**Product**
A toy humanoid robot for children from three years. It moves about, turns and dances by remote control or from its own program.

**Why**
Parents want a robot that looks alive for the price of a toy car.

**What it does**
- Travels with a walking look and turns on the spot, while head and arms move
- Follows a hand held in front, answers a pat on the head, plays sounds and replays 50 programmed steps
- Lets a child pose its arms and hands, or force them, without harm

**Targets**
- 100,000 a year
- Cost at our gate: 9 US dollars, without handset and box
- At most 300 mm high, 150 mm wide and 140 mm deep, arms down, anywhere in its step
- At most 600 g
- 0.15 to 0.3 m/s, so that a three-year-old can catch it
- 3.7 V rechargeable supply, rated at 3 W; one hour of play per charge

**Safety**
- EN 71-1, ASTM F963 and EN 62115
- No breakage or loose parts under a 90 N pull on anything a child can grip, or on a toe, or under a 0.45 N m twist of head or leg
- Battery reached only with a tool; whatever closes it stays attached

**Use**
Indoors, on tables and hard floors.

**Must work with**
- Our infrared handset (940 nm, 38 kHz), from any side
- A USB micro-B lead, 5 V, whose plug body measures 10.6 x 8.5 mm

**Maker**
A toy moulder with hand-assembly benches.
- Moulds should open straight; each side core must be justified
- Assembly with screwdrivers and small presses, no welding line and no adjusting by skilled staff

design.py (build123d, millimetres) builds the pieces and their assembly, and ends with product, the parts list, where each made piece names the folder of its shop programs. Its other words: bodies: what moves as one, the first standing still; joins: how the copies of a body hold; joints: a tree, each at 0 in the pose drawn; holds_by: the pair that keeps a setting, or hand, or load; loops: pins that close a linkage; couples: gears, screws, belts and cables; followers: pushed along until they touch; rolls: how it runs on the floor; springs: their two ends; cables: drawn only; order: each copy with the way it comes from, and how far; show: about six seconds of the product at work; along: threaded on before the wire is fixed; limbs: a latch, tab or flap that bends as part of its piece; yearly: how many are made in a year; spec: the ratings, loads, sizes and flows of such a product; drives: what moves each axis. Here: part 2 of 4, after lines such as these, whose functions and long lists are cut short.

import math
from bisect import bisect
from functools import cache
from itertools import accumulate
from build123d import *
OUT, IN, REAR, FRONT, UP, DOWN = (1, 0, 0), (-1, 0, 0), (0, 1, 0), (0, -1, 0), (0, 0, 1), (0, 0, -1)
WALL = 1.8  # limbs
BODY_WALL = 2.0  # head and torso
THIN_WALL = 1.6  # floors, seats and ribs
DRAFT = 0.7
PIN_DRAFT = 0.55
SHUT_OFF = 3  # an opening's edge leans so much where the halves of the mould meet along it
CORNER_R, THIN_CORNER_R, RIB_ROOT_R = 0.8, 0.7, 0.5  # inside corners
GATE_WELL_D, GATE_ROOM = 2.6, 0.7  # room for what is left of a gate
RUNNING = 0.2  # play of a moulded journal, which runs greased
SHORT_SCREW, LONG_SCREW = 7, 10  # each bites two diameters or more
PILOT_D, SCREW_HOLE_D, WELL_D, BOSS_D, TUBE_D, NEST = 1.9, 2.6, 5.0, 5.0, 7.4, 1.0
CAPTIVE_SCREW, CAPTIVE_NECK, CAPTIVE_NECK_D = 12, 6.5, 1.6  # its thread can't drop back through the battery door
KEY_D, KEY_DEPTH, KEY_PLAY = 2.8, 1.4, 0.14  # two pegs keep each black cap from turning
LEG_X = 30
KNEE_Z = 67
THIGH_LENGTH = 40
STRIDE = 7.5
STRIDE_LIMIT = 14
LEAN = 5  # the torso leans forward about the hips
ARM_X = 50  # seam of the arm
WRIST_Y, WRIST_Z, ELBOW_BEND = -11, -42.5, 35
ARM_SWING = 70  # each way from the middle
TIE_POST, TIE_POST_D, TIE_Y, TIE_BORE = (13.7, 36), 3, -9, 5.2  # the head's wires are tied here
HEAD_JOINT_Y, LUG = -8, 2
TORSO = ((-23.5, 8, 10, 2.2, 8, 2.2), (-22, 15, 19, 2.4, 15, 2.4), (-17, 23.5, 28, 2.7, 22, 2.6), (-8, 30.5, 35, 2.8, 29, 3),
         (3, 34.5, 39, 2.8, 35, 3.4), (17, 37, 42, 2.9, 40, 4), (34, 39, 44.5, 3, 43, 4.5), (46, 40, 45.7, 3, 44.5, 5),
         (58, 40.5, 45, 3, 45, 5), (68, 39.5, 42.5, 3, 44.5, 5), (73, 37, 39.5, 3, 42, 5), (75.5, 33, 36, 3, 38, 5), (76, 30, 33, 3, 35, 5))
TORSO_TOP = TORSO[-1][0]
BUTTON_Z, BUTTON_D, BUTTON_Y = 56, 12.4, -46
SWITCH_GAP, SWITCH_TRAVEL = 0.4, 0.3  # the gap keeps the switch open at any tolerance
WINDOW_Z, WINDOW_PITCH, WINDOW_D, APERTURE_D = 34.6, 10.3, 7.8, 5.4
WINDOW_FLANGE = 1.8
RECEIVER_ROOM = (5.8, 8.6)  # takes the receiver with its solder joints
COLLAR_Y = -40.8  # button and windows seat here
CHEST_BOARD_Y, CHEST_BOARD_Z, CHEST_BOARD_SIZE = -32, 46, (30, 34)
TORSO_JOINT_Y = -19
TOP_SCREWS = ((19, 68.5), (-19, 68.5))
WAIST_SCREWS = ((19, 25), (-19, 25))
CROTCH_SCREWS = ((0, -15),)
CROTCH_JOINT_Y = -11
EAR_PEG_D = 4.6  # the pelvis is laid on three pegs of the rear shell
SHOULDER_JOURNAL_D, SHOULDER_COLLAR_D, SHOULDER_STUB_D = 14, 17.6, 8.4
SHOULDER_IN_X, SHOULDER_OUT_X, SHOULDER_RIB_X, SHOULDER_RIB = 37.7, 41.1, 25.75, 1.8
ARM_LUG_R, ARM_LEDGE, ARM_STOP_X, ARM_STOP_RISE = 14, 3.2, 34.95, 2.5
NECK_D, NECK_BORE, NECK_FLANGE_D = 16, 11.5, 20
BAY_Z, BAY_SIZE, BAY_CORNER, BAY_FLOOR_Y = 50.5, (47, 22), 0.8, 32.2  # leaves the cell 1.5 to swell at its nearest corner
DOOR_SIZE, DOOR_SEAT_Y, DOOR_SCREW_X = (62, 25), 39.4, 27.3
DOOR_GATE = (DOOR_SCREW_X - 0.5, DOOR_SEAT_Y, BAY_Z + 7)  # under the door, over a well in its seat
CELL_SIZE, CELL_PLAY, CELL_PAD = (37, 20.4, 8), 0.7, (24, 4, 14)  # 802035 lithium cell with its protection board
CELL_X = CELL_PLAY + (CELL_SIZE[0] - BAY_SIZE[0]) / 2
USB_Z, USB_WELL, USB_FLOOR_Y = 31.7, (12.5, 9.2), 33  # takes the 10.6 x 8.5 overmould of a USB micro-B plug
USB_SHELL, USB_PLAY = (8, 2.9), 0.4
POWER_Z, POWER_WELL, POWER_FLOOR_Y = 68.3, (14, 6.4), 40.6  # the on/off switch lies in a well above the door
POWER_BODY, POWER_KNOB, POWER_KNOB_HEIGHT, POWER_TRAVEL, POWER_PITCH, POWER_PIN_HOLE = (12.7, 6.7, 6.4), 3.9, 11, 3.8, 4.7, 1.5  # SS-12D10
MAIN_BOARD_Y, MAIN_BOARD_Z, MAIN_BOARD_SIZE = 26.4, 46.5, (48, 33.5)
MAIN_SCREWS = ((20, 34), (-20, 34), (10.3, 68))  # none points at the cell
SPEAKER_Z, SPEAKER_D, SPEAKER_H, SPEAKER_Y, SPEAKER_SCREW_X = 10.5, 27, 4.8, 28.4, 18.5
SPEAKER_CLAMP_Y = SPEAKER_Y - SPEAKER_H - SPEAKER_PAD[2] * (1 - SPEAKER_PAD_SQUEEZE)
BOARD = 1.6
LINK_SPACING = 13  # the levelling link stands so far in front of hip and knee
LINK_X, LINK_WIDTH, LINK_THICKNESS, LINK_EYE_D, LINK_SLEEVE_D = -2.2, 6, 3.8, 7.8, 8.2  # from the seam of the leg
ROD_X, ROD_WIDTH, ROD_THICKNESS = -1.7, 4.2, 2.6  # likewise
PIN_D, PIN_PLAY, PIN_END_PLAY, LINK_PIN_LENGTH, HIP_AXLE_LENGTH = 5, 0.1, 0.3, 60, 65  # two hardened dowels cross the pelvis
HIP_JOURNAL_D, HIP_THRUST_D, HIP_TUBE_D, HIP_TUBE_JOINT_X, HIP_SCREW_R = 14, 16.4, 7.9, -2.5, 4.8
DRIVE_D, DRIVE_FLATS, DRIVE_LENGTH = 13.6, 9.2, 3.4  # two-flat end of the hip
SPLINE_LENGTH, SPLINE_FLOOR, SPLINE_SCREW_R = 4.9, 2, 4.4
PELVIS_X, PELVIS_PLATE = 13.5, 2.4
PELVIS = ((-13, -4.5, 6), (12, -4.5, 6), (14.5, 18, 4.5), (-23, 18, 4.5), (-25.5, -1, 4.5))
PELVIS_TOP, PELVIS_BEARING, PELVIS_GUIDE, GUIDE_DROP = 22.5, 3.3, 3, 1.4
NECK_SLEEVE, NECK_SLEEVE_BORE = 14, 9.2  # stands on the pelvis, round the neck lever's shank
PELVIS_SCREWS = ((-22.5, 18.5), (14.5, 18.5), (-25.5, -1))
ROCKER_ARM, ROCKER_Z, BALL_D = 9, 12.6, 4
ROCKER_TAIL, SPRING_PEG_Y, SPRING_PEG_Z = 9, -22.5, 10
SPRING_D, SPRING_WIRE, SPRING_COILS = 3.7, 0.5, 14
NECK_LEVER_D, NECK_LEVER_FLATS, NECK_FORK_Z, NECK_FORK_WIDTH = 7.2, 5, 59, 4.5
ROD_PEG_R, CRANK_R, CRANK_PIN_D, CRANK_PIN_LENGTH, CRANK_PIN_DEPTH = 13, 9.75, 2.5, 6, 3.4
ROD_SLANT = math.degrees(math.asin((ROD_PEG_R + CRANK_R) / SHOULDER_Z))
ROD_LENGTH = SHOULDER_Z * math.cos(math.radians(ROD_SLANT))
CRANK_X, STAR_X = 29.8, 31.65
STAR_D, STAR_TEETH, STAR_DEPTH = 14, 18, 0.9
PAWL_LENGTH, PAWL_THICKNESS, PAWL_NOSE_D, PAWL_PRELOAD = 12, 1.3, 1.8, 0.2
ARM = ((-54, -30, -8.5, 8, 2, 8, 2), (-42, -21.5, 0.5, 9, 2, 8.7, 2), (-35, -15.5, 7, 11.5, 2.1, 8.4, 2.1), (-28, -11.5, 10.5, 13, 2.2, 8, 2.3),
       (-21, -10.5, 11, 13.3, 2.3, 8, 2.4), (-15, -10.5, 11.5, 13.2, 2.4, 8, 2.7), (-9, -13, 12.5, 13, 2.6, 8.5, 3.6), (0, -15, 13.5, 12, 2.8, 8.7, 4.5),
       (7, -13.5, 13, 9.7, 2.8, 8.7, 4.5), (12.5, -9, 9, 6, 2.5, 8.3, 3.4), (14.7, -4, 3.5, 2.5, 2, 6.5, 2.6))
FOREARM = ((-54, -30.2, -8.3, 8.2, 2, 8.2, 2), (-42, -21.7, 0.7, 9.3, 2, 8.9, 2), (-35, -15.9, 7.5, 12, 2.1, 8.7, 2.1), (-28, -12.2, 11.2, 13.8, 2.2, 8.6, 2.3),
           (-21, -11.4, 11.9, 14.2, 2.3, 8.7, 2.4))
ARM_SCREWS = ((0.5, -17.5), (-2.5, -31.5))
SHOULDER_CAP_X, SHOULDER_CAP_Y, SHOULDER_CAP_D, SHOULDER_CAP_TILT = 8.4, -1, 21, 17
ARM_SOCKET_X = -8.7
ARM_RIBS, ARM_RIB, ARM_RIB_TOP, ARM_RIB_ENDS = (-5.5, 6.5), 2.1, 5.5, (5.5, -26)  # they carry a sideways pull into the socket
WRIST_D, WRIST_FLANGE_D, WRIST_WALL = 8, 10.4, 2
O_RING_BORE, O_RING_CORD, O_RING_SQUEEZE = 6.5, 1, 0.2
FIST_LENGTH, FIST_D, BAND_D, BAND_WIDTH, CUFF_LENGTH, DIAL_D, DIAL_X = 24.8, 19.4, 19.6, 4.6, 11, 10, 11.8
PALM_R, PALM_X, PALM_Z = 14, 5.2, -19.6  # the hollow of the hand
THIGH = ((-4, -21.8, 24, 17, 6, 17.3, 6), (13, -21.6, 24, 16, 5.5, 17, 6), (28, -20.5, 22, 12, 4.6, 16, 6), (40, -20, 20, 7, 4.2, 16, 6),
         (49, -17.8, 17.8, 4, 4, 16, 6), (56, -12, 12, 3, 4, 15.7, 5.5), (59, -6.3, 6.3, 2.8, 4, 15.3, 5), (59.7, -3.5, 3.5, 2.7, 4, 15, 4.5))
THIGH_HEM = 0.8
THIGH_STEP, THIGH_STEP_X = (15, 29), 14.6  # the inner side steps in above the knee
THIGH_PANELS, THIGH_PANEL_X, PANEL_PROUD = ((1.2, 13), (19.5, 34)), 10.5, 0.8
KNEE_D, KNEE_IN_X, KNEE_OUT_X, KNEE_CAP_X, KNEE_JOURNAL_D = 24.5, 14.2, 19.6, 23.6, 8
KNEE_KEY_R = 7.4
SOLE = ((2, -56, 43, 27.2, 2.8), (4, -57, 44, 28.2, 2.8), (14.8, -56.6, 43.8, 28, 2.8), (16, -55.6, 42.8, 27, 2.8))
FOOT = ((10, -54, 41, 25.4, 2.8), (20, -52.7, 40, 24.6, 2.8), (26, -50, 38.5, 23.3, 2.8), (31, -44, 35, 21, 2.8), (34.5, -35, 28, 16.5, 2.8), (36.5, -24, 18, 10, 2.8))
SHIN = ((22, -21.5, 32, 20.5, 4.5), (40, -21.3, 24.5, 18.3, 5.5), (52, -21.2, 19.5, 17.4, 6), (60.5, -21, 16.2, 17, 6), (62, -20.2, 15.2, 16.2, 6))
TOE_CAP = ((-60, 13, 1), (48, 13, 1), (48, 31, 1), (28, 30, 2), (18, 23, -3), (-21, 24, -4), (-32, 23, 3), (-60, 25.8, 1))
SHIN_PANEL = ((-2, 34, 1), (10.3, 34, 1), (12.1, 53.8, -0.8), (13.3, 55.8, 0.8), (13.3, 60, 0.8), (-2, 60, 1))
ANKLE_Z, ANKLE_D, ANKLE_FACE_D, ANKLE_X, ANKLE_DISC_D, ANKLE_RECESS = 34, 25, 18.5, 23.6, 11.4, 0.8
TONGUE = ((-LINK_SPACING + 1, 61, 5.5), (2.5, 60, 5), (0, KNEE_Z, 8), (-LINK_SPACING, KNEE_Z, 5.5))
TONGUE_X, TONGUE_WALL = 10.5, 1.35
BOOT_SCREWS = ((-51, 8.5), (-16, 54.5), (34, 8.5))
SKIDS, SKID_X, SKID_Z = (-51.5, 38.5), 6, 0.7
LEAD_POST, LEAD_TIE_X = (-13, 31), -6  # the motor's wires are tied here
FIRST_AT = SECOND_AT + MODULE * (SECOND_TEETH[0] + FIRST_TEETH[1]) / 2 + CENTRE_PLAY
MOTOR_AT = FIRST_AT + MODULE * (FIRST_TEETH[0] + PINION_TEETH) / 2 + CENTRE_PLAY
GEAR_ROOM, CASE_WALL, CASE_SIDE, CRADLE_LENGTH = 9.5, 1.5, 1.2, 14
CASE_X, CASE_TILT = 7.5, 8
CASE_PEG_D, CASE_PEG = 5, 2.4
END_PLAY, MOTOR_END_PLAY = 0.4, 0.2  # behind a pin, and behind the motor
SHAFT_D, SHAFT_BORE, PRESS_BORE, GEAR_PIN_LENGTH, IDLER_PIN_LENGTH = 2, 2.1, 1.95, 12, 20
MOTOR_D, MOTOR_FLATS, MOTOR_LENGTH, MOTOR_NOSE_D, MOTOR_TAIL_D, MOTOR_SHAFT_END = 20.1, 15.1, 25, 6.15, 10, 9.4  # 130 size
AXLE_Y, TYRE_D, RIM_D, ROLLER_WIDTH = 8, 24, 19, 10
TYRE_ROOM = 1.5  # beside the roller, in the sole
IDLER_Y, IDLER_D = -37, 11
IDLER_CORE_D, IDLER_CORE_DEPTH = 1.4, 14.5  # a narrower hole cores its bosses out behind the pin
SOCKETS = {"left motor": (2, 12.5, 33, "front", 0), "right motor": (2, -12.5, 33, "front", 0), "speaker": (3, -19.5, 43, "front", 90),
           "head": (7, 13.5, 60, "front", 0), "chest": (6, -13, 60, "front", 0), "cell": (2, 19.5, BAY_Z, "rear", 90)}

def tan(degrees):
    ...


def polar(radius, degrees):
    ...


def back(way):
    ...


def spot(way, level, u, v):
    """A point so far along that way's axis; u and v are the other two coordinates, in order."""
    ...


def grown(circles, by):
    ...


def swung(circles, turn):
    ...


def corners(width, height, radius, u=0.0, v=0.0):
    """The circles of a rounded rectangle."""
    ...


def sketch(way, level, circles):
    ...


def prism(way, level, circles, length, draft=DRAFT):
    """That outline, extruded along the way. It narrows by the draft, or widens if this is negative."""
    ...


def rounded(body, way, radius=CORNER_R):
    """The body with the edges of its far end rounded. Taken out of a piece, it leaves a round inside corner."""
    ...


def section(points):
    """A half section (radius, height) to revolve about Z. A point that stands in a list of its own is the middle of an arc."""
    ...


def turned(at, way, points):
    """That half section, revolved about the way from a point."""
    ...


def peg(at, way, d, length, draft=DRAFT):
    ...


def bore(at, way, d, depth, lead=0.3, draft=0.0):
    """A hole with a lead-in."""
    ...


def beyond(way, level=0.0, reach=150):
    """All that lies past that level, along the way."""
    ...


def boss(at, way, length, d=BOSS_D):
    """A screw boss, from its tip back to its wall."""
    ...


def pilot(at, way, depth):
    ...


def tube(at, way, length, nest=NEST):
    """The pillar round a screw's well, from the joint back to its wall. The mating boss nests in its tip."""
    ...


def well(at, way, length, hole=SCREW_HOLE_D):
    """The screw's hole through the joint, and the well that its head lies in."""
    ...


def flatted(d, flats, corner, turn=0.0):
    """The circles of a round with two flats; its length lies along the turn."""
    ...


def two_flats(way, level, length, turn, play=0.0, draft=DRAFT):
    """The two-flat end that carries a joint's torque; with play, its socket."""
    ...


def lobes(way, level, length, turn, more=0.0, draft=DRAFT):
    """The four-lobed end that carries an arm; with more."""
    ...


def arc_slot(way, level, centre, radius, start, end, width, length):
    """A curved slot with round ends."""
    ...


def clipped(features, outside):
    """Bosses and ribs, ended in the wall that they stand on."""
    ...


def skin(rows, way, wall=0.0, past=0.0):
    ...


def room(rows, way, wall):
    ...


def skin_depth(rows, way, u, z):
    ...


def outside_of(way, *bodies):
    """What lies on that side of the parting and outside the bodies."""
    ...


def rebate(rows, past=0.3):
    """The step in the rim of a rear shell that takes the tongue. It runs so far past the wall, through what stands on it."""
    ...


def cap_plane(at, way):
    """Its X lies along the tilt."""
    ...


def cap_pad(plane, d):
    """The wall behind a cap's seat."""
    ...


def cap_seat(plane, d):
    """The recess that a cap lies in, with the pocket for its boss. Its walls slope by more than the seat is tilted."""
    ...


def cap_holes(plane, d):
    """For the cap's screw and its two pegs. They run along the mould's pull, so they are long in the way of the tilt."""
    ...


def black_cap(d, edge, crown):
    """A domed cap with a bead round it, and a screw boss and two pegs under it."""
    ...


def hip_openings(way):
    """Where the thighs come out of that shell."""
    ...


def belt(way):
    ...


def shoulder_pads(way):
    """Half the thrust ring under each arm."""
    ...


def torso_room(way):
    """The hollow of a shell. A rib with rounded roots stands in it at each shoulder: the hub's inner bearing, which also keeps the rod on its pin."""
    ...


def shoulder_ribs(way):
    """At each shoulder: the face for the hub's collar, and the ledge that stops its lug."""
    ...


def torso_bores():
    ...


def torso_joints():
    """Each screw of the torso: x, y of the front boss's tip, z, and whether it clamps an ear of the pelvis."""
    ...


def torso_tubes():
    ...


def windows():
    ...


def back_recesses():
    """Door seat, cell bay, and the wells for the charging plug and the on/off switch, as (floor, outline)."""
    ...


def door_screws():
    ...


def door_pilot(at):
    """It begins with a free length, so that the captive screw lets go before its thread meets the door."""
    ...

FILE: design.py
def speaker_screws():
    return [(side * SPEAKER_SCREW_X, SPEAKER_CLAMP_Y, SPEAKER_Z) for side in (1, -1)]


def make_torso_rear():
    outside = outside_of(REAR, room(TORSO, REAR, 0.7))
    speaker = (0, SPEAKER_Y - 2.6, SPEAKER_Z)
    _, cell_x, cell_z, _, _ = SOCKETS["cell"]
    with BuildPart() as torso:
        add([skin(TORSO, REAR), belt(REAR)])
        add(torso_room(REAR), mode=Mode.SUBTRACT)
        # the ceiling is relieved over the top screws' tubes, which leaves the core its steel there
        add([room(TORSO, REAR, BODY_WALL - 0.5) & prism(REAR, -2, corners(6.6, 7, 1, x, z + 4.5), 46) for x, z in TOP_SCREWS], mode=Mode.SUBTRACT)
        add(shoulder_pads(REAR))
        add(hip_openings(REAR), mode=Mode.SUBTRACT)
        # bay, speaker seat, bosses and ribs
        seat = turned(speaker, REAR, [(SPEAKER_D / 2 + 0.35, 0), (SPEAKER_D / 2 + 1.5, 0), (SPEAKER_D / 2 + 1.8, 20), (SPEAKER_D / 2 - 1.2, 20),
                                      (SPEAKER_D / 2 - 0.9, 2.6), (SPEAKER_D / 2 + 0.1, 2.6)])
        inner = [prism(REAR, floor - THIN_WALL, grown(outline, THIN_WALL - 0.1), 16, -DRAFT) for floor, outline in back_recesses()]
        inner += [prism(REAR, USB_FLOOR_Y - THIN_WALL, corners(USB_WELL[0], 2, 0.3, 0, USB_Z + side * (USB_WELL[1] / 2 + 1.7)), 13, -PIN_DRAFT) for side in (1, -1)]
        inner += [seat, *(tube(at, REAR, 66, nest) for at, nest in torso_tubes()), *shoulder_ribs(REAR)]
        inner += [boss(at, REAR, 20) for at in speaker_screws()] + [boss((x, MAIN_BOARD_Y, z), REAR, 20) for x, z in MAIN_SCREWS]
        inner += [peg((x, y - CAPTIVE_SCREW - 0.3, z), REAR, BOSS_D, CAPTIVE_SCREW - 0.1, -DRAFT) for x, y, z in door_screws()]
        add(clipped(inner, outside))
        add([boss((x, y + 0.1, z), REAR, LUG + 0.4, EAR_PEG_D) for x, y, z, ear in torso_joints() if ear])
        add([rounded(prism(REAR, floor, outline, 16, -DRAFT), FRONT, THIN_CORNER_R) for floor, outline in back_recesses()], mode=Mode.SUBTRACT)
        add(bore(DOOR_GATE, FRONT, GATE_WELL_D, GATE_ROOM, 0.2), mode=Mode.SUBTRACT)
        add(prism(REAR, BAY_FLOOR_Y - 0.5, corners(1.2, BAY_SIZE[1] + 1.5, 0.2, CELL_X + CELL_SIZE[0] / 2 + CELL_PLAY + 0.6, BAY_Z), 4))
        add([well(at, REAR, 68) for at, _ in torso_tubes()] + [peg((x, y, z), REAR, SCREW_HOLE_D, LUG, 0) for x, y, z, ear in torso_joints() if ear], mode=Mode.SUBTRACT)
        add([door_pilot(at) for at in door_screws()] + [pilot(at, REAR, 12) for at in speaker_screws()]
            + [pilot((x, MAIN_BOARD_Y, z), REAR, 11) for x, z in MAIN_SCREWS], mode=Mode.SUBTRACT)
        add([prism(REAR, USB_FLOOR_Y - 3, grown(corners(*USB_SHELL, 0.4, 0, USB_Z), USB_PLAY), 4, 0), prism(REAR, BAY_FLOOR_Y - 3, corners(5.6, 7, 0.5, cell_x, cell_z), 4, 0),
             prism(REAR, POWER_FLOOR_Y - 3, corners(POWER_KNOB + POWER_TRAVEL + 0.8, POWER_KNOB + 0.8, 0.4, 0, POWER_Z), 4, 0)], mode=Mode.SUBTRACT)
        add([prism(REAR, SPEAKER_Y + 0.5, [(u, SPEAKER_Z + 3.6 * k, 0.8) for u in (-half, half)], 16, 0)
             for k, half in zip(range(-2, 3), (6.5, 9.5, 10.3, 9.5, 6.5))], mode=Mode.SUBTRACT)
        add(rebate(TORSO, 0.8) & beyond(DOWN, TORSO_TOP - 0.95), mode=Mode.SUBTRACT)
        add(torso_bores(), mode=Mode.SUBTRACT)
    return torso.part


def make_battery_door():
    """Flush with the back. Its screws are driven through tight holes, and then stay in it by their necks."""
    outline = corners(DOOR_SIZE[0] - 0.3, DOOR_SIZE[1] - 0.3, 2.85, 0, BAY_Z)
    with BuildPart() as door:
        add(skin(TORSO, REAR) & rounded(prism(REAR, DOOR_SEAT_Y, outline, 8), FRONT, THIN_CORNER_R))
        add(room(TORSO, REAR, THIN_WALL) & prism(REAR, DOOR_SEAT_Y - 1, corners(*BAY_SIZE, BAY_CORNER, 0, BAY_Z), 9), mode=Mode.SUBTRACT)
        add([well(at, REAR, 8, PILOT_D) for at in door_screws()], mode=Mode.SUBTRACT)
    return door.part


SWITCH_BODY, SWITCH_HEIGHT = 3.5, 5  # 6 x 6 tact switch


def make_chest_button():
    r, face, stem = BUTTON_D / 2, COLLAR_Y - BUTTON_Y, COLLAR_Y - CHEST_BOARD_Y + BOARD + SWITCH_HEIGHT + SWITCH_GAP
    with BuildPart() as button:
        revolve(section([(0, face + 0.3), [(r / 2, face + 0.2)], (r - 0.6, face), (r - 0.06, face - 0.5), (r, 0), (r + 1.6, 0), (r + 1.6, -1.2), (r - 1.3, -1.2),
                         (r - 1.4, face - 1.5), (1.5, face - 1.4), (1.4, stem), (0, stem)]), Axis.Z)
        extrude(sketch(UP, 0, corners(2, 2, 0.3, 0, -r)), amount=2, dir=UP)
        # the moulded ring and bar of a power key
        add(arc_slot(UP, face - 0.2, (0, 0), 3.6, 125, 415, 0.8, 1), mode=Mode.SUBTRACT)
        extrude(sketch(UP, face - 0.2, [(0, 0.3, 0.4), (0, 4, 0.4)]), amount=1, dir=UP, mode=Mode.SUBTRACT)
    return button.part


def make_window_insert():
    """Three open tubes of opaque black plastic. They stand on the board, so that the receiver sees only what a hand sends back."""
    r, foot, flange = WINDOW_D / 2, COLLAR_Y - CHEST_BOARD_Y + BOARD + 0.03, 1.3
    shroud = corners(*RECEIVER_ROOM, 0.8)
    with BuildPart() as insert:
        extrude(sketch(UP, -flange, [(x, 0, r + WINDOW_FLANGE) for x in windows()[::2]]), amount=flange, dir=UP)
        add(prism(UP, foot, grown(shroud, 1.15), -foot - 1, -DRAFT))
        for x in windows():
            top, tail = skin_depth(TORSO, FRONT, x, WINDOW_Z) + COLLAR_Y + 0.2, foot if x else -1.2
            add(turned((x, 0, 0), UP, [(0, tail), (r + 0.3, tail), (r + 0.4 * bool(x), -1), (r + 0.05, -0.5), (r, top - 0.3), (r - 0.3, top), (0, top)]))
            barrel = [(0, foot - 1), (3.2, foot - 1), (3.1, -flange)] if x else [(0, -flange - 0.5), (APERTURE_D / 2 + 0.1, -flange - 0.5)]
            add(turned((x, 0, 0), UP, [*barrel, (APERTURE_D / 2, -0.65), (APERTURE_D / 2 + 0.05, top - 0.4), (APERTURE_D / 2 + 0.4, top), (0, top + 0.5)]), mode=Mode.SUBTRACT)
        add(prism(UP, foot - 1, grown(shroud, 0.05), 1 - foot - flange), mode=Mode.SUBTRACT)
    return insert.part


def make_speaker_clamp():
    with BuildPart() as clamp:
        extrude(sketch(UP, 0, [(side * SPEAKER_SCREW_X, 0, 3) for side in (-1, 1)]), amount=THIN_WALL, dir=UP)
        with Locations(*((side * SPEAKER_SCREW_X, 0, THIN_WALL) for side in (-1, 1))):
            Hole(SCREW_HOLE_D / 2)
    return clamp.part


# ================================================================ pelvis and linkage
LINK_PIN_AT = polar(LINK_SPACING, 180 - LEAN)


def neck_sleeve(way):
    """Half the neck lever's upper bearing. It holds the lever upright against its spring, and so keeps the fork in the spigot's notches."""
    r = NECK_SLEEVE_BORE / 2 + THIN_WALL
    return turned((0, 0, PELVIS_TOP), UP, [(0, -0.5), (r, -0.5), (r + NECK_SLEEVE * tan(DRAFT), NECK_SLEEVE - 0.1), (0, NECK_SLEEVE + 0.1)]) & beyond(way)


def pelvis_notches():
    """On the seam: the neck lever's two bearings, with the seat for its shoulder between them, and the eye for the lowest screw of the torso."""
    low, r, top = (NECK_LEVER_D + RUNNING) / 2, NECK_SLEEVE_BORE / 2, NECK_SLEEVE + 1
    return [turned((0, 0, PELVIS_TOP), UP, [(0, -PELVIS_BEARING - 1), (low, -PELVIS_BEARING - 1), (low, -0.02), (r, 0), (r + top * tan(DRAFT), top), (0, top)]),
            peg((0, CROTCH_JOINT_Y - 1, CROTCH_SCREWS[0][1]), REAR, EAR_PEG_D + 0.2, LUG + 2, 0)]


def pelvis_guide():
    """A cheek of the left half reaches past the seam. It holds the neck lever against its spring while the pelvis is open."""
    height = PELVIS_BEARING - GUIDE_DROP
    return prism(IN, 1, corners(THIN_WALL, height, 0.3, -(NECK_LEVER_D + RUNNING + THIN_WALL) / 2 - 0.02, PELVIS_TOP - GUIDE_DROP - height / 2 + 0.1), PELVIS_GUIDE + 1)


def guide_notch():
    return prism(IN, 1, corners(THIN_WALL + 1.4, PELVIS_BEARING, 0.3, -(NECK_LEVER_D + THIN_WALL) / 2 + 0.35, PELVIS_TOP - GUIDE_DROP - PELVIS_BEARING / 2 + 0.3), PELVIS_GUIDE + 1.3)


def pelvis_half(way):
    side, inner = way[0], PELVIS_X - PELVIS_PLATE
    waist_x, waist_z = WAIST_SCREWS[0]
    crotch_z = CROTCH_SCREWS[0][1]
    envelope = prism(way, -2 * side, grown(PELVIS, -0.4), PELVIS_X + 1)
    with BuildPart() as pelvis:
        add(prism(way, 0, PELVIS, PELVIS_X))
        add(rounded(prism(way, -side, grown(PELVIS, -THIN_WALL), inner + 1), way), mode=Mode.SUBTRACT)
        add(prism(way, 0, corners(NECK_LEVER_D + 3.4, PELVIS_BEARING - 0.8, 0.4, 0, PELVIS_TOP - PELVIS_BEARING / 2 - 0.3), inner + 0.5, -DRAFT))
        add(neck_sleeve(way))
        add(peg(spot(way, side * 6, *LINK_PIN_AT), way, PIN_D + 3.2, inner - 5.5, -DRAFT))
        # ears that the torso's screws clamp
        add(prism(way, 0, corners(LUG + 0.34, 8.2, 0.6, TORSO_JOINT_Y + LUG / 2, waist_z + 0.3), waist_x + 3, PIN_DRAFT))
        add(prism(way, 0, corners(LUG + 0.04, 9.4, 0.4, CROTCH_JOINT_Y + LUG / 2, crotch_z + 0.7), 4.2, PIN_DRAFT))
        add(prism(REAR, TORSO_JOINT_Y - 1, [(side * waist_x, waist_z, EAR_PEG_D / 2 + 0.08), (side * (waist_x + 5), waist_z, EAR_PEG_D / 2 + 0.18)][::side], LUG + 2, 0), mode=Mode.SUBTRACT)
        spring_peg = spot(way, side * (inner + 0.5), SPRING_PEG_Y, SPRING_PEG_Z)
        add(peg(spring_peg, back(way), 4.2, inner - 0.7))
        if way == OUT:
            add(peg(spring_peg, IN, 2.6, inner + 1.65))
            add([pelvis_guide(), peg((0, *PELVIS_SCREWS[-1]), way, BOSS_D + 1.4, inner + 0.5, -DRAFT), *(boss((-NEST, y, z), way, inner + NEST + 0.5) for y, z in PELVIS_SCREWS)])
            add([pilot((-NEST, y, z), way, inner) for y, z in PELVIS_SCREWS], mode=Mode.SUBTRACT)
        else:
            add([tube((0, y, z), way, inner + 0.5, 0) & envelope for y, z in PELVIS_SCREWS])
            add([guide_notch(), *(peg((-NEST, y, z), OUT, BOSS_D + 0.1, NEST + 0.5, -8) for y, z in PELVIS_SCREWS)], mode=Mode.SUBTRACT)
            add([well((-NEST, y, z), way, PELVIS_X) for y, z in PELVIS_SCREWS], mode=Mode.SUBTRACT)
        add(bore(spot(way, side * PELVIS_X, 0, 0), back(way), HIP_JOURNAL_D + RUNNING, PELVIS_PLATE + 1), mode=Mode.SUBTRACT)
        add([bore(spot(way, side * x, *LINK_PIN_AT), toward, PIN_D + PIN_PLAY, 5, 0.4) for x, toward in ((6, way), (PELVIS_X, back(way)))], mode=Mode.SUBTRACT)
        add(pelvis_notches(), mode=Mode.SUBTRACT)
    return pelvis.part


def make_left_pelvis():
    return pelvis_half(OUT)


def make_right_pelvis():
    return pelvis_half(IN)


HIP_LEVER_X = PELVIS_X - PELVIS_PLATE - 0.15


def make_hip_lever():
    """Keyed and screwed to the thigh, which it keeps in the pelvis. Its fork takes a ball of the rocker."""
    slot, top = (BALL_D + RUNNING) / 2, DRIVE_LENGTH + THIN_WALL
    with BuildPart() as lever:
        extrude(sketch(UP, 0, [(0, 0, HIP_THRUST_D / 2), (3.4, ROCKER_Z + 2.2, 1), (-3.4, ROCKER_Z + 2.2, 1)]), amount=DRIVE_LENGTH, dir=UP)
        add(prism(UP, 1, grown(flatted(DRIVE_D, DRIVE_FLATS, 0.5), 1.3), top - 1, 2))
        extrude(sketch(UP, -1, [(0, ROCKER_Z - 2, slot), (0, ROCKER_Z + 6, slot)]), amount=6, dir=UP, mode=Mode.SUBTRACT)
        add([two_flats(UP, -1, DRIVE_LENGTH + 1, 0, 0.06, 0), bore((0, 0, top), DOWN, PIN_D + 0.3, 3, 0.1)], mode=Mode.SUBTRACT)
        with Locations(*((u, 0, top) for u in (HIP_SCREW_R, -HIP_SCREW_R))):
            Hole(SCREW_HOLE_D / 2)
    return lever.part


ROCKER_LOW, ROCKER_HUB = -2.5, PELVIS_TOP - PELVIS_BEARING - 0.3 - ROCKER_Z
NECK_LEVER_END = flatted(NECK_LEVER_D - 0.3, NECK_LEVER_FLATS, 0.5)


def make_rocker():
    """Lies across the pelvis, so that one thigh goes forward as the other goes back."""
    r = NECK_LEVER_D / 2 + THIN_WALL
    with BuildPart() as rocker:
        add(turned((0, 0, 0), UP, [(0, ROCKER_LOW), (r - 0.05, ROCKER_LOW), (r, 0), (r - 0.1, ROCKER_HUB), (0, ROCKER_HUB)]))
        add([turned((0, 0, 0), way, [(0, r - 1.2), (2.35, r - 1.2), (1.35, ROCKER_ARM - 0.8), (0, ROCKER_ARM - 0.8)]) for way in (OUT, IN)])
        with Locations((ROCKER_ARM, 0, 0), (-ROCKER_ARM, 0, 0)):
            Sphere(BALL_D / 2, rotation=(20, 35, 0))
        add([beyond(way, way[0] * (PELVIS_X - PELVIS_PLATE - 0.5)) for way in (OUT, IN)], mode=Mode.SUBTRACT)
        extrude(sketch(UP, -0.8, [(0, -ROCKER_TAIL, 1.9), (0, -2, 2.6)]), amount=1.6, dir=UP)
        add([prism(UP, ROCKER_LOW + THIN_WALL, grown(NECK_LEVER_END, 0.03), 8, -DRAFT), peg((0, 0, -3), UP, SCREW_HOLE_D, 6, 0), peg((0, -ROCKER_TAIL, -2), UP, 1.4, 4, 0)], mode=Mode.SUBTRACT)
    return rocker.part


NECK_LEVER_FOOT = ROCKER_Z + ROCKER_LOW + THIN_WALL


def make_neck_lever():
    """The shaft from the rocker up to the neck spigot. The head's wires leave between the prongs of its fork."""
    r, journal, shoulder, top = NECK_LEVER_D / 2, PELVIS_TOP - PELVIS_BEARING - 0.25, PELVIS_TOP + 0.02, NECK_FORK_Z + 4
    with BuildPart() as lever:
        revolve(section([(0, journal), (r - 0.02, journal), (r + 0.02, shoulder), (r + 0.9, shoulder), (r + 1.35, NECK_FORK_Z), (r + 1.3, top), (0, top)]), Axis.Z)
        add(prism(UP, NECK_LEVER_FOOT, NECK_LEVER_END, journal - NECK_LEVER_FOOT + 0.5, -PIN_DRAFT * 0.95))
        add(prism(UP, NECK_FORK_Z, corners(NECK_FORK_WIDTH + 0.35, NECK_D + 0.5, 0.5), top - NECK_FORK_Z))
        add([prism(UP, top - 1, corners(NECK_FORK_WIDTH + 0.15, 2.6, 0.5, 0, side * (NECK_D / 2 - 1.2)), 9.2) for side in (1, -1)])
        add([peg((0, 0, top + 0.2), DOWN, NECK_LEVER_D - 0.6, top - shoulder - 1.5), pilot((0, 0, NECK_LEVER_FOOT), UP, SHORT_SCREW + 1)], mode=Mode.SUBTRACT)
    return lever.part


def flat_link(length, width, thickness, second_d, *bores):
    """A bar with an eye at each end. bores: the place and size of each hole, which has a lead-in on both faces."""
    with BuildPart() as link:
        with BuildSketch():
            with Locations((length / 2, 0)):
                Rectangle(length, width)
            for at, d in ((0, LINK_EYE_D), (length, second_d)):
                with Locations((at, 0)):
                    Circle(d / 2)
        extrude(amount=thickness / 2, both=True)
        add([bore((at, 0, -way[2] * thickness / 2), way, d, thickness / 2 + 0.1) for at, d in bores for way in (UP, DOWN)], mode=Mode.SUBTRACT)
    return link.part


def make_levelling_link():
    """The sleeve of its upper eye reaches out through the thigh's slot, where it shows its mouth to the link pin. Its blind end keeps the pin in."""
    r, half, mouth = LINK_SLEEVE_D / 2, LINK_THICKNESS / 2, LEG_X + LINK_X - PELVIS_X - 0.15
    floor = LEG_X + LINK_X - LINK_PIN_LENGTH / 2 - PIN_END_PLAY
    with BuildPart() as link:
        add(flat_link(THIGH_LENGTH, LINK_WIDTH, LINK_THICKNESS, LINK_EYE_D, (0, BOSS_D + 0.25)))
        add(turned((THIGH_LENGTH, 0, 0), UP, [(0, floor - 1.2), (r - 0.6, floor - 1.2), (r, -half), (r, half), (r - 0.15, mouth - 0.3), (r - 0.45, mouth), (0, mouth)]))
        add(bore((THIGH_LENGTH, 0, mouth), DOWN, PIN_D + PIN_PLAY + 0.3, mouth - floor, 0.4, PIN_DRAFT), mode=Mode.SUBTRACT)
    return link.part


def make_arm_rod():
    return flat_link(ROD_LENGTH, ROD_WIDTH, ROD_THICKNESS, CRANK_PIN_D + 3.4, (0, BOSS_D + 0.25), (ROD_LENGTH, CRANK_PIN_D + RUNNING))


STAR_TIP = 1.2  # half the land of a tooth, degrees
STAR_FLANK = (polar(STAR_D / 2 - STAR_DEPTH, 0), polar(STAR_D / 2, 180 / STAR_TEETH - STAR_TIP))
PAWL_NOSE_R = STAR_FLANK[0][0] + PAWL_NOSE_D / 2 * math.dist(*STAR_FLANK) / STAR_FLANK[1][1] - PAWL_PRELOAD
PAWL_INSIDE, PAWL_WIDTH = STAR_D / 2 + 0.5, 4.6


def make_shoulder_crank():
    """Turns on the shoulder hub. Its two springy pawls drive the hub's star wheel, and click over it when the arm is forced.
    They are drawn as moulded, so their noses reach into the wheel by the preload."""
    outer = PAWL_INSIDE + PAWL_THICKNESS
    with BuildPart() as crank:
        extrude(sketch(UP, 0, [(0, 0, SHOULDER_STUB_D / 2 + 1.3), (CRANK_R + 1.5, 0, 3.2)]), amount=STAR_X - CRANK_X - 0.15, dir=UP)
        add(prism(UP, 0, corners(2.6, 2 * outer + 0.2, 0.6, PAWL_LENGTH + 1.3, 0), PAWL_WIDTH + 0.1))
        for side in (1, -1):
            add(prism(UP, 0, corners(PAWL_LENGTH + 2.4, PAWL_THICKNESS + 0.06, 0.4, PAWL_LENGTH / 2 - 0.2, side * (outer - PAWL_THICKNESS / 2)), PAWL_WIDTH))
            add(peg((0, side * PAWL_NOSE_R, 0), UP, PAWL_NOSE_D + 0.06, PAWL_WIDTH - 0.1, PIN_DRAFT))
        add(peg((CRANK_R, 0, 0), UP, CRANK_PIN_D + 2.3, PAWL_WIDTH - 0.05))
        add([bore((0, 0, 0), UP, SHOULDER_STUB_D + RUNNING, 4, 0.2), bore((CRANK_R, 0, 0), UP, CRANK_PIN_D - 0.06, CRANK_PIN_DEPTH)], mode=Mode.SUBTRACT)
    return crank.part


STAR_WIDTH = CRANK_X + PAWL_WIDTH + 0.3 - STAR_X
SPLINE_X = ARM_SOCKET_X + SPLINE_LENGTH  # the floor of the arm's socket
HUB_END = ARM_X + SPLINE_X - STAR_X


def stop_lug():
    """Its flanks lie flat on the torso's ledges at the ends of the swing."""
    corner, out = 0.3, ARM_STOP_RISE - 0.3
    near, far = swung([(4, out, corner), (math.sqrt((ARM_LUG_R - corner) ** 2 - out ** 2) + 0.01, out, corner)], -ARM_SWING)
    return [(-near[0], *near[1:]), (-far[0], *far[1:]), (0, 0, ARM_LUG_R), far, near]


def make_shoulder_hub():
    """Stub, star wheel, collar with its stop lug, journal and four-lobed end, from the inside out."""
    stub, journal, root = SHOULDER_STUB_D / 2, SHOULDER_JOURNAL_D / 2, STAR_D / 2 - STAR_DEPTH - 0.1
    start, collar, end = SHOULDER_RIB_X - 1.4 - STAR_X, SHOULDER_IN_X - 0.15 - STAR_X, HUB_END - SPLINE_LENGTH - 0.1
    pitch = 360 / STAR_TEETH
    points = [polar(r, k * pitch + a) for k in range(STAR_TEETH)
              for r, a in ((STAR_D / 2 - STAR_DEPTH, 0), (STAR_D / 2, pitch / 2 - STAR_TIP), (STAR_D / 2, pitch / 2 + STAR_TIP))]
    with BuildPart() as hub:
        revolve(section([(0, start), (stub - 0.4, start), (stub - 0.08, start + 0.3), (stub, 0), (root, 0), (root, STAR_WIDTH), (SHOULDER_COLLAR_D / 2, STAR_WIDTH),
                         (SHOULDER_COLLAR_D / 2 - 0.05, collar), (journal + 0.02, collar), (journal - 0.02, end), (0, end)]), Axis.Z)
        with BuildSketch():
            Polygon(*points, align=None)
        extrude(amount=STAR_WIDTH)
        extrude(sketch(UP, STAR_WIDTH, stop_lug()), amount=collar - STAR_WIDTH - 0.25, dir=UP)
        add(lobes(UP, end - 0.5, HUB_END - end + 0.5, 0, 0.02))
        # two of the four pilots take screws; the other holes only core it out
        add([pilot((*polar(SPLINE_SCREW_R, turn), HUB_END), DOWN, HUB_END - STAR_WIDTH) for turn in range(0, 360, 90)], mode=Mode.SUBTRACT)
        add([peg((*polar(5.1, turn), end + 0.5), DOWN, 1.6, end - STAR_WIDTH + 0.5) for turn in range(45, 360, 90)], mode=Mode.SUBTRACT)
        add([peg((0, 0, start - 0.5), UP, 4.6, STAR_WIDTH + 1 - start), peg((0, 0, HUB_END + 0.5), DOWN, 3.4, HUB_END - STAR_WIDTH - 1.4)], mode=Mode.SUBTRACT)
    return hub.part


def plain_pin(d, start, end):
    with BuildPart() as pin:
        revolve(section([(0, start), (0.4 * d, start), (d / 2, start + d / 10), (d / 2, end - d / 10), (0.4 * d, end), (0, end)]), Axis.Z)
    return pin.part


def spring_ends():
    """Where the centring spring is hooked, in the torso: the rocker's tail, and the peg of the pelvis."""
    return Vector(*polar(ROCKER_TAIL, HEAD_TURN - 90), ROCKER_Z), Vector(0, SPRING_PEG_Y, SPRING_PEG_Z)


HEAD_TURN = -math.degrees(math.asin(ROCKER_Z * tan(STRIDE) / ROCKER_ARM))
SPRING_HOOKS = (2.1, 2.2)
SPRING_LENGTH = (spring_ends()[1] - spring_ends()[0]).length - sum(SPRING_HOOKS)


def make_centring_spring():
    """Balances the weight that spreads the legs, so that the boots stride before the robot slews."""
    with BuildPart() as spring:
        with BuildSketch():
            Circle(SPRING_D / 2)
            Circle(SPRING_D / 2 - SPRING_WIRE, mode=Mode.SUBTRACT)
        extrude(amount=SPRING_LENGTH)
    return spring.part


# ================================================================ arms
WRIST = Plane((0, WRIST_Y, WRIST_Z), x_dir=OUT, z_dir=(0, *polar(1, 90 - ELBOW_BEND)))
SHOULDER_CAP_SEAT = cap_plane((SHOULDER_CAP_X, SHOULDER_CAP_Y, 0), (polar(1, SHOULDER_CAP_TILT)[0], 0, polar(1, SHOULDER_CAP_TILT)[1]))


def past_wrist(level, slope):
    """All that lies past that level along the forearm; its face is a shallow cone, for draft."""
    return turned(WRIST.origin, WRIST.z_dir, [(0, level), (WRIST_D / 2 - 0.5, level), (25, level + 21 * tan(slope)), (25, -25), (0, -25)])


def wrist_hole():
    return peg(WRIST.origin - WRIST.z_dir, WRIST.z_dir, WRIST_D + RUNNING, WRIST_WALL + 1.5, 0)


def arm_half(way):
    with BuildPart() as arm:
        add([skin(ARM, way) & beyond(UP, FOREARM[-1][0] - 3), skin(FOREARM, way)])
        add(past_wrist(0, 2.5), mode=Mode.SUBTRACT)
        hollow = room(ARM, way, WALL) - past_wrist(WRIST_WALL, 2.5)
        add(hollow - cap_pad(SHOULDER_CAP_SEAT, SHOULDER_CAP_D) if way == OUT else hollow, mode=Mode.SUBTRACT)
        add(wrist_hole(), mode=Mode.SUBTRACT)
    return arm.part


@cache
def make_left_arm_outer():
    with BuildPart() as arm:
        add(arm_half(OUT))
        add([cap_seat(SHOULDER_CAP_SEAT, SHOULDER_CAP_D), *cap_holes(SHOULDER_CAP_SEAT, SHOULDER_CAP_D)], mode=Mode.SUBTRACT)
        add(clipped([boss((-NEST, y, z), OUT, 17) for y, z in ARM_SCREWS], outside_of(OUT, room(ARM, OUT, 0.9))))
        add([pilot((-NEST, y, z), OUT, skin_depth(ARM, OUT, y, z) - 0.8) for y, z in ARM_SCREWS], mode=Mode.SUBTRACT)
    return arm.part


def hub_screws():
    return [(SPLINE_X, *polar(SPLINE_SCREW_R, ROD_SLANT + turn)) for turn in (90, 270)]

@cache
def make_left_arm_inner():
    outside = outside_of(IN, room(ARM, IN, 0.9))
    floor, (top, foot) = SPLINE_X + SPLINE_FLOOR, ARM_RIB_ENDS
    ridge = prism(REAR, -12, [(-12, foot - 3, 1), (0, foot - 3, 1), (ARM_RIB_TOP - 3, -15, 3), (ARM_RIB_TOP - 3, -7, 3), (floor - 1, top + 2.5, 1), (-12, top + 2.5, 1)], 24, 0)
    with BuildPart() as arm:
        add(arm_half(IN))
        # the hub's socket, two ribs that reach into the outer half, and the screw tubes
        inner = lobes(IN, floor, 8, ROD_SLANT, THIN_WALL, -DRAFT)
        inner += [prism(OUT, -10, [(y, top - 2.5, ARM_RIB / 2), (y, foot, ARM_RIB / 2)], ARM_RIB_TOP + 11, PIN_DRAFT) & ridge for y in ARM_RIBS]
        inner += [tube((-NEST, y, z), IN, 10) for y, z in ARM_SCREWS]
        add(clipped(inner, outside))
        add([*lobes(IN, SPLINE_X, SPLINE_LENGTH + 1, ROD_SLANT, 0.02, -DRAFT), *(well((-NEST, y, z), IN, 10) for y, z in ARM_SCREWS)], mode=Mode.SUBTRACT)
        add([peg(Vector(at) - Vector(OUT), OUT, SCREW_HOLE_D, SPLINE_FLOOR + 2, 0) for at in hub_screws()], mode=Mode.SUBTRACT)
    return arm.part


def make_right_arm_outer():
    return mirror(make_left_arm_outer(), Plane.YZ)


def make_right_arm_inner():
    return mirror(make_left_arm_inner(), Plane.YZ)


def make_shoulder_cap():
    return black_cap(SHOULDER_CAP_D, 2.2, 3.7)


FIST_PEG_Z = -14.5
O_RING_SEAT = (WRIST_D + RUNNING) / 2 - O_RING_CORD * (1 - O_RING_SQUEEZE)


def fist_body(wall):
    """Fingers, cuff and wrist band, about the forearm's axis."""
    r, tip = FIST_D / 2 - wall, wall - FIST_LENGTH
    fingers = [(0, tip), [(r * 0.44, tip + r * 0.095)], (r * 0.78, tip + r * 0.4), [(r * 0.96, tip + r * 0.9)], (r, -CUFF_LENGTH - 0.6)]
    if wall:
        return turned((0, 0, 0), UP, [*fingers, (BAND_D / 2 - wall - 0.3, -BAND_WIDTH), (BAND_D / 2 - wall - 0.3, -wall - 1.7),
                                      (3.2, -wall - 1.2), (1.7, -wall), (1.7, WRIST_WALL), (0.6, WRIST_WALL + 0.2), (0, WRIST_WALL + 0.2)])
    flange, middle = WRIST_WALL + 0.15, WRIST_WALL / 2
    groove = [(WRIST_D / 2, middle - 0.7), (O_RING_SEAT, middle - 0.65), (O_RING_SEAT, middle + 0.65), (WRIST_D / 2, middle + 0.7)]
    return turned((0, 0, 0), UP, [*fingers, (r + 0.7, -CUFF_LENGTH - 0.4), (r + 0.7, -CUFF_LENGTH + 0.6), (r + 0.2, -CUFF_LENGTH + 1), (BAND_D / 2 - 0.5, -BAND_WIDTH - 0.2),
                                  (BAND_D / 2, -BAND_WIDTH + 0.1), (BAND_D / 2, -0.9), (BAND_D / 2 - 0.5, -0.35), (WRIST_D / 2, -0.05), *groove, (WRIST_D / 2, flange),
                                  (WRIST_FLANGE_D / 2, flange + 0.15), (WRIST_FLANGE_D / 2, flange + 1.4), (0.6, flange + 1.7), (0, flange + 1.7)])


def make_fist_back():
    """The same half serves either hand."""
    dial = (0, 0, -DIAL_D / 2 - 0.8)
    fingers = turned((0, 0, 0), UP, [(0, -40), (20, -40), (20, -CUFF_LENGTH - 2.5), (0, -CUFF_LENGTH - 1.5)])
    with BuildPart() as fist:
        add(fist_body(0) & beyond(OUT))
        grooves = [prism(OUT, 1, [(y, -40, 0.4), (y, -5, 0.4)], 12, -2) & fingers for y in (-4.6, 0, 4.6)]
        add([groove - fist_body(0.6) for groove in grooves], mode=Mode.SUBTRACT)
        add(turned(dial, OUT, [(0, 6), (DIAL_D / 2 + 0.1, 6), (DIAL_D / 2, DIAL_X - 0.5), (DIAL_D / 2 - 0.5, DIAL_X), (0, DIAL_X + 0.2)]))
        add([fist_body(WALL), peg((3, 0, dial[2] - 0.2), OUT, DIAL_D - 3.6, DIAL_X - 4.6)], mode=Mode.SUBTRACT)
        add(peg((FIST_D / 2 - 1.7, 0, FIST_PEG_Z), IN, 3.2, FIST_D / 2 + 1.3))
    return fist.part


def palm_dish(more=0.0):
    return Solid.make_sphere(PALM_R + more).moved(Pos(-PALM_X - PALM_R, 0, PALM_Z))


def make_fist_palm():
    with BuildPart() as fist:
        add(fist_body(0) & beyond(IN))
        add(fist_body(WALL) - palm_dish(WALL), mode=Mode.SUBTRACT)
        add(peg((0, 0, FIST_PEG_Z), IN, 5.4, FIST_D / 2 - 1.1, -DRAFT))
        add([palm_dish(), bore((0, 0, FIST_PEG_Z), IN, 3.1, 4, draft=PIN_DRAFT)], mode=Mode.SUBTRACT)
    return fist.part


# ================================================================ thighs
ROD_PEG = (polar(ROD_PEG_R, ROD_SLANT + LEAN)[0], THIGH_LENGTH + polar(ROD_PEG_R, ROD_SLANT + LEAN)[1])
# the bosses that the link and the rod turn on end here
LINK_JOINT_X, ROD_JOINT_X = LINK_X - LINK_THICKNESS / 2 - 0.1 - NEST, ROD_X - ROD_THICKNESS / 2 - 0.1 - NEST
HIP = (0, 0, THIGH_LENGTH)


def below_hem(way):
    return prism(way, -2 * way[0], corners(80, 30, 1, 0, THIGH_HEM - 15), 30, -1)


def thigh_half(way):
    face = KNEE_OUT_X if way == OUT else KNEE_OUT_X + 1
    edge = [(KNEE_D / 2 - 0.1, face - 0.4), (KNEE_D / 2 - 0.5, face)] if way == OUT else [(KNEE_D / 2 - 0.2, face - 2.8), (8.2, face), (6.6, face), (6.3, face - 0.5), (5.6, face - 0.5), (5.3, face)]
    pads = [prism(way, 0, corners(15, high - low, 0.8, -22, (low + high) / 2), THIGH_PANEL_X - 2.5 * k * (way == OUT), 1) for k, (low, high) in enumerate(THIGH_PANELS)]
    with BuildPart() as thigh:
        add([skin(THIGH, way), *(pad & skin(THIGH, way, -PANEL_PROUD, 1.0) for pad in pads)])
        add([room(THIGH, way, WALL), below_hem(way)], mode=Mode.SUBTRACT)
        add(turned((0, 0, 0), way, [(0, KNEE_IN_X), (KNEE_D / 2, KNEE_IN_X), *edge, (0, face)]))
        add(turned((0, 0, 0), way, [(0, KNEE_IN_X - 1), (KNEE_D / 2 - 1.7, KNEE_IN_X - 1), (KNEE_D / 2 - 1.9, face - 3.6), (7.6, face - 1.9), (0, face - 1.9)]), mode=Mode.SUBTRACT)
        # the knee's journal
        add(turned((0, 0, 0), way, [(0, 0), (KNEE_JOURNAL_D / 2 - 0.4, 0), (KNEE_JOURNAL_D / 2 - 0.1, 0.3), (KNEE_JOURNAL_D / 2 + 0.02, TONGUE_X + 0.15),
                                    (KNEE_JOURNAL_D / 2 + 1.1, TONGUE_X + 0.15), (KNEE_JOURNAL_D / 2 + 1.2, face - 1), (0, face - 1)]))
        add(well((0, 0, 0), way, face + 1), mode=Mode.SUBTRACT)
    return thigh.part


@cache
def make_left_thigh_outer():
    with BuildPart() as thigh:
        add(thigh_half(OUT))
        # the rod's boss, the outer bearing of the hip axle, and holes for the knee cap's pegs
        axle = (HIP_TUBE_JOINT_X, 0, THIGH_LENGTH)
        add(clipped([boss((ROD_JOINT_X, *ROD_PEG), OUT, 12), boss(axle, OUT, 12, HIP_TUBE_D + 0.4)], outside_of(OUT, room(THIGH, OUT, 0.9))))
        add([pilot((ROD_JOINT_X, *ROD_PEG), OUT, 6.3), bore(axle, OUT, PIN_D + PIN_PLAY + 0.05, HIP_AXLE_LENGTH / 2 + PIN_END_PLAY - LEG_X - HIP_TUBE_JOINT_X, 0.5, PIN_DRAFT)], mode=Mode.SUBTRACT)
        add([peg(axle, OUT, PIN_D - 1.8, 7.3), *(bore((KNEE_OUT_X, y, 0), IN, KEY_D + KEY_PLAY, 4, 0.2) for y in (KNEE_KEY_R, -KNEE_KEY_R))], mode=Mode.SUBTRACT)
    return thigh.part


def thigh_slots():
    """In the thigh's crown, for the arm rod and for the motor's wires; in its inner wall, for the link's sleeve, whose ends limit the stride."""
    sleeve = [(y, THIGH_LENGTH + z, LINK_SLEEVE_D / 2 + 0.18) for y, z in (polar(LINK_SPACING, 180 + k * (STRIDE_LIMIT - 0.8)) for k in (-1, 0, 1))]
    return [prism(IN, 1, [(-1, 54, 0.65), (10.6, 51.5, 0.65), (17, 58, 0.65), (17, 64, 0.65), (-1, 64, 0.65)], 1.3 - ROD_X + ROD_THICKNESS / 2, SHUT_OFF),
            prism(IN, 1, corners(5.6, 10.6, 0.8, -2.8, 59), 8, SHUT_OFF), prism(IN, -3, sleeve, 14, PIN_DRAFT)]


def thigh_step(more=0.0):
    """The step in the inner side; with more, the wall behind it."""
    low, high = THIGH_STEP
    return prism(IN, more - THIGH_STEP_X, corners(70, high - low + 1.8 * more, 0.8, 0, (low + high) / 2), 6, -2)


HIP_END_X = HIP_LEVER_X - DRIVE_LENGTH - LEG_X


def hip_screws():
    return [(y, THIGH_LENGTH + z) for y, z in (polar(HIP_SCREW_R, LEAN + turn) for turn in (0, 180))]


@cache
def make_left_thigh_inner():
    thrust, journal, ring, axle = LEG_X - PELVIS_X - 0.1, LEG_X - HIP_LEVER_X - 0.05, HIP_THRUST_D / 2, (PIN_D + PIN_PLAY) / 2
    with BuildPart() as thigh:
        add(thigh_half(IN))
        add(clipped([thigh_step(1.7), tube((ROD_JOINT_X, *ROD_PEG), IN, 14)], outside_of(IN, room(THIGH, IN, 0.9))))
        add(thigh_step(), mode=Mode.SUBTRACT)
        # the hip's journal and two-flat end, and the tube that leads its axle to the outer half
        add(turned(HIP, IN, [(0, 15), (ring + 0.1, 15), (ring, thrust), (HIP_JOURNAL_D / 2, thrust), (HIP_JOURNAL_D / 2, journal - 0.15), (HIP_JOURNAL_D / 2 - 0.15, journal), (0, journal)]))
        add([two_flats(IN, 0.5 - journal, -HIP_END_X - journal + 0.5, LEAN, 0.02).moved(Pos(HIP)), peg((HIP_TUBE_JOINT_X - 0.2, 0, THIGH_LENGTH), IN, HIP_TUBE_D, 12.5, -DRAFT)])
        add(turned(HIP, IN, [(0, 0), (axle + journal * tan(PIN_DRAFT), 0), (axle, journal), (axle, -HIP_END_X - 0.4), (axle + 0.4, -HIP_END_X), (0, 1 - HIP_END_X)]), mode=Mode.SUBTRACT)
        add([peg(Vector(HIP) + Vector(-13.5, *polar(5.1, turn)), IN, 1.6, 4.2) for turn in (70, 115, 250, 295)], mode=Mode.SUBTRACT)
        add([*(pilot((HIP_END_X, y, z), OUT, 6.3) for y, z in hip_screws()), well((ROD_JOINT_X, *ROD_PEG), IN, 14), *thigh_slots()], mode=Mode.SUBTRACT)
    return thigh.part


def make_right_thigh_outer():
    return mirror(make_left_thigh_outer(), Plane.YZ)


def make_right_thigh_inner():
    return mirror(make_left_thigh_inner(), Plane.YZ)


def make_knee_cap():
    """Its long boss takes the screw that closes the knee. Two pegs keep it from turning."""
    r, top, tip = KNEE_D / 2 - 0.4, KNEE_CAP_X - KNEE_OUT_X, THIN_WALL - KNEE_OUT_X
    with BuildPart() as cap:
        revolve(section([(0, top), (4.6, top), (4.9, top - 0.4), (5.7, top - 0.4), (6, top), (7.6, top), (r - 0.1, 1), (r, 0.02), (r - 1.8, 0.02), (7, top - 1.7), (0, top - 1.7)]), Axis.Z)
        add(boss((0, 0, tip), UP, top - 1 - tip, BOSS_D - 0.2))
        add([boss((u, 0, -KEY_DEPTH), UP, KEY_DEPTH + top - 1.4, KEY_D) for u in (KNEE_KEY_R, -KNEE_KEY_R)])
        add(pilot((0, 0, tip), UP, top - 2 - tip), mode=Mode.SUBTRACT)
    return cap.part


# ================================================================ boots
def on_train(along):
    """y and z of a place on the gear train, so far from the axle."""
    return AXLE_Y - polar(along, CASE_TILT)[0], TYRE_D / 2 + polar(along, CASE_TILT)[1]


def knee_scoop(way, wall=0.0):
    """Room for the thigh's round knee."""
    return peg(spot(way, way[0] * (KNEE_IN_X - 0.3 - wall), 0, KNEE_Z), way, KNEE_D + 0.8 + 2 * wall, 9, -2)


def ankle_boss(way, wall=0.0):
    return turned((0, 0, ANKLE_Z), way, [(0, 8), (ANKLE_D / 2 - wall + 0.2, 8), (ANKLE_D / 2 - wall, ANKLE_X - 3.2 - wall / 2), (ANKLE_FACE_D / 2 - wall / 2, ANKLE_X - wall), (0, ANKLE_X - wall)])


@cache
def boot_room(way, wall):
    """The hollow of a boot half, or the surface so far inside its skin."""
    hollow = skin(FOOT, way, wall, 1.0) + (skin(SHIN, way, wall, 1.5) - knee_scoop(way, wall)) + skin(SOLE, way, wall, 2.0)
    return hollow + ankle_boss(way, wall + 0.3) + prism(way, -way[0], grown(TONGUE, -TONGUE_WALL * wall / WALL), TONGUE_X + 1 - wall * 0.85)


def sole_windows(way):
    """For the two rollers, and in the outer half for the belly of the gearcase."""
    across = ROLLER_WIDTH / 2 + 1.5
    drive = (corners(29.4, 9, 1.4, AXLE_Y - 4, 1.6), CASE_X + GEAR_ROOM + CASE_WALL + 1.3) if way == OUT else (corners(20.5, 7, 0.8, AXLE_Y, 1.6), ROLLER_WIDTH / 2 + TYRE_ROOM + 1)
    return [prism(way, -way[0], *drive, SHUT_OFF), prism(way, -way[0], corners(12.4, 7, 0.8, IDLER_Y, 1.6), across - 0.2, SHUT_OFF)]


def boot_half(way):
    side = way[0]
    panel = prism(FRONT, -12, [(side * u, v, r) for u, v, r in SHIN_PANEL][::side], 14, 0)
    idler = spot(way, side * (ROLLER_WIDTH / 2 + 0.3), IDLER_Y, IDLER_D / 2)
    with BuildPart() as boot:
        add([skin(FOOT, way), skin(SOLE, way), skin(SHIN, way)])
        add([skin(FOOT, way, -0.7) & prism(way, -side, TOE_CAP, 30, 1), skin(SHIN, way, -PANEL_PROUD) & panel])
        add([ankle_boss(way), prism(way, 0, TONGUE, TONGUE_X), *(prism(way, 0, corners(3.4, 2.4, 0.6, y, SKID_Z + 1.2), SKID_X, 2) for y in SKIDS)])
        add([knee_scoop(way), boot_room(way, WALL), *sole_windows(way)], mode=Mode.SUBTRACT)
        # bearings of the knee and the idler
        add(peg(spot(way, side * (TONGUE_X - 3), 0, KNEE_Z), way, KNEE_JOURNAL_D + 2.6, 2, -DRAFT))
        add(clipped([boss(idler, way, 24)], boot_outside(way)))
        add(peg(spot(way, side * (TONGUE_X - 3.5), 0, KNEE_Z), way, KNEE_JOURNAL_D + RUNNING, 4, 0), mode=Mode.SUBTRACT)
        # the idler's pin is shut in between the shoulders of its two bores
        add(bore(idler, way, SHAFT_BORE, IDLER_PIN_LENGTH / 2 + END_PLAY - abs(idler.X), draft=PIN_DRAFT), mode=Mode.SUBTRACT)
        add(peg(idler, way, IDLER_CORE_D, IDLER_CORE_DEPTH, PIN_DRAFT), mode=Mode.SUBTRACT)
    return boot.part


@cache
def boot_outside(way):
    return outside_of(way, boot_room(way, 0.9))


def floor_webs(way, start):
    """Ties the low screw bosses to the sole."""
    return [prism(way, way[0] * start, corners(1.2, 4.4, 0.2, y, z - 4), 24, -DRAFT) for y, z in BOOT_SCREWS if z < 20]


def ankle_recess(way):
    return peg(spot(way, way[0] * (ANKLE_X - ANKLE_RECESS), 0, ANKLE_Z), way, ANKLE_DISC_D + 0.1, 2, -5)


@cache
def make_left_boot_outer():
    cover = CASE_X + GEAR_ROOM + CASE_WALL + 0.05
    sockets = [(cover, *on_train(along)) for along in (0, FIRST_AT)]
    link = (LINK_JOINT_X, -LINK_SPACING, KNEE_Z)
    with BuildPart() as boot:
        add(boot_half(OUT))
        inner = [boss((-NEST, y, z), OUT, 26) for y, z in BOOT_SCREWS] + floor_webs(OUT, 0.3) + [peg(at, OUT, CASE_PEG_D + 2.8, 9, -DRAFT) for at in sockets]
        add([*clipped(inner, boot_outside(OUT)), boss(link, OUT, TONGUE_X - 0.8 - LINK_JOINT_X)])
        add([pilot((-NEST, y, z), OUT, 15.5) for y, z in BOOT_SCREWS] + [pilot(link, OUT, TONGUE_X - 1.5 - LINK_JOINT_X)], mode=Mode.SUBTRACT)
        add([bore(at, OUT, CASE_PEG_D + 0.1, 3.8, draft=PIN_DRAFT) for at in sockets], mode=Mode.SUBTRACT)
        add([ankle_recess(OUT), peg((ANKLE_X - 4, 0, ANKLE_Z), OUT, 3.1, 4, 0)], mode=Mode.SUBTRACT)
    return boot.part


def tongue_slot():
    """The levelling link and the motor's wires leave the boot here."""
    return prism(IN, 1, [(-16.5, KNEE_Z + 1.8, 0.7), (-5.2, KNEE_Z + 1.8, 0.7), (-5.2, KNEE_Z + 10, 0.7), (-21, KNEE_Z + 10, 0.7)], 1.15 - LINK_X + LINK_THICKNESS / 2, SHUT_OFF)


def boot_tubes():
    return [(-NEST, y, z) for y, z in BOOT_SCREWS] + [(LINK_JOINT_X, -LINK_SPACING, KNEE_Z)]


@cache
def make_left_boot_inner():
    axle = (-ROLLER_WIDTH / 2 - 1.3, *on_train(0))  # a loose bore, which backs the axle up when the toy is pressed down
    motor = (CASE_X - CASE_WALL - MOTOR_LENGTH - MOTOR_END_PLAY, *on_train(MOTOR_AT))
    toe, shin, heel, link = boot_tubes()
    with BuildPart() as boot:
        add(boot_half(IN))
        inner = [tube(at, IN, 26) for at in (toe, shin, heel)] + floor_webs(IN, NEST + 0.3) + [boss(axle, IN, 24), peg(motor, IN, MOTOR_TAIL_D + 3, 8, -DRAFT)]
        inner += [prism(IN, -0.3, corners(4, BOSS_D, 0.3, toe[1] - 5, toe[2]), 14, -DRAFT), boss((LEAD_TIE_X + 3, *LEAD_POST), IN, 18, TIE_POST_D)]
        add([*clipped(inner, boot_outside(IN)), tube(link, IN, TONGUE_X - 0.8 + LINK_JOINT_X), peg(link, IN, TUBE_D + 1.3, TONGUE_X - 0.8 + LINK_JOINT_X)])
        add([well(at, IN, 27) for at in boot_tubes()], mode=Mode.SUBTRACT)
        add([bore(axle, IN, SHAFT_D + 0.4, 18, draft=PIN_DRAFT), bore(motor, IN, MOTOR_TAIL_D + 0.3, 2.7, draft=PIN_DRAFT), tongue_slot()], mode=Mode.SUBTRACT)
        add(ankle_recess(IN) - peg((2 - ANKLE_X, 0, ANKLE_Z), IN, ANKLE_DISC_D - 1, 5, 5), mode=Mode.SUBTRACT)
    return boot.part
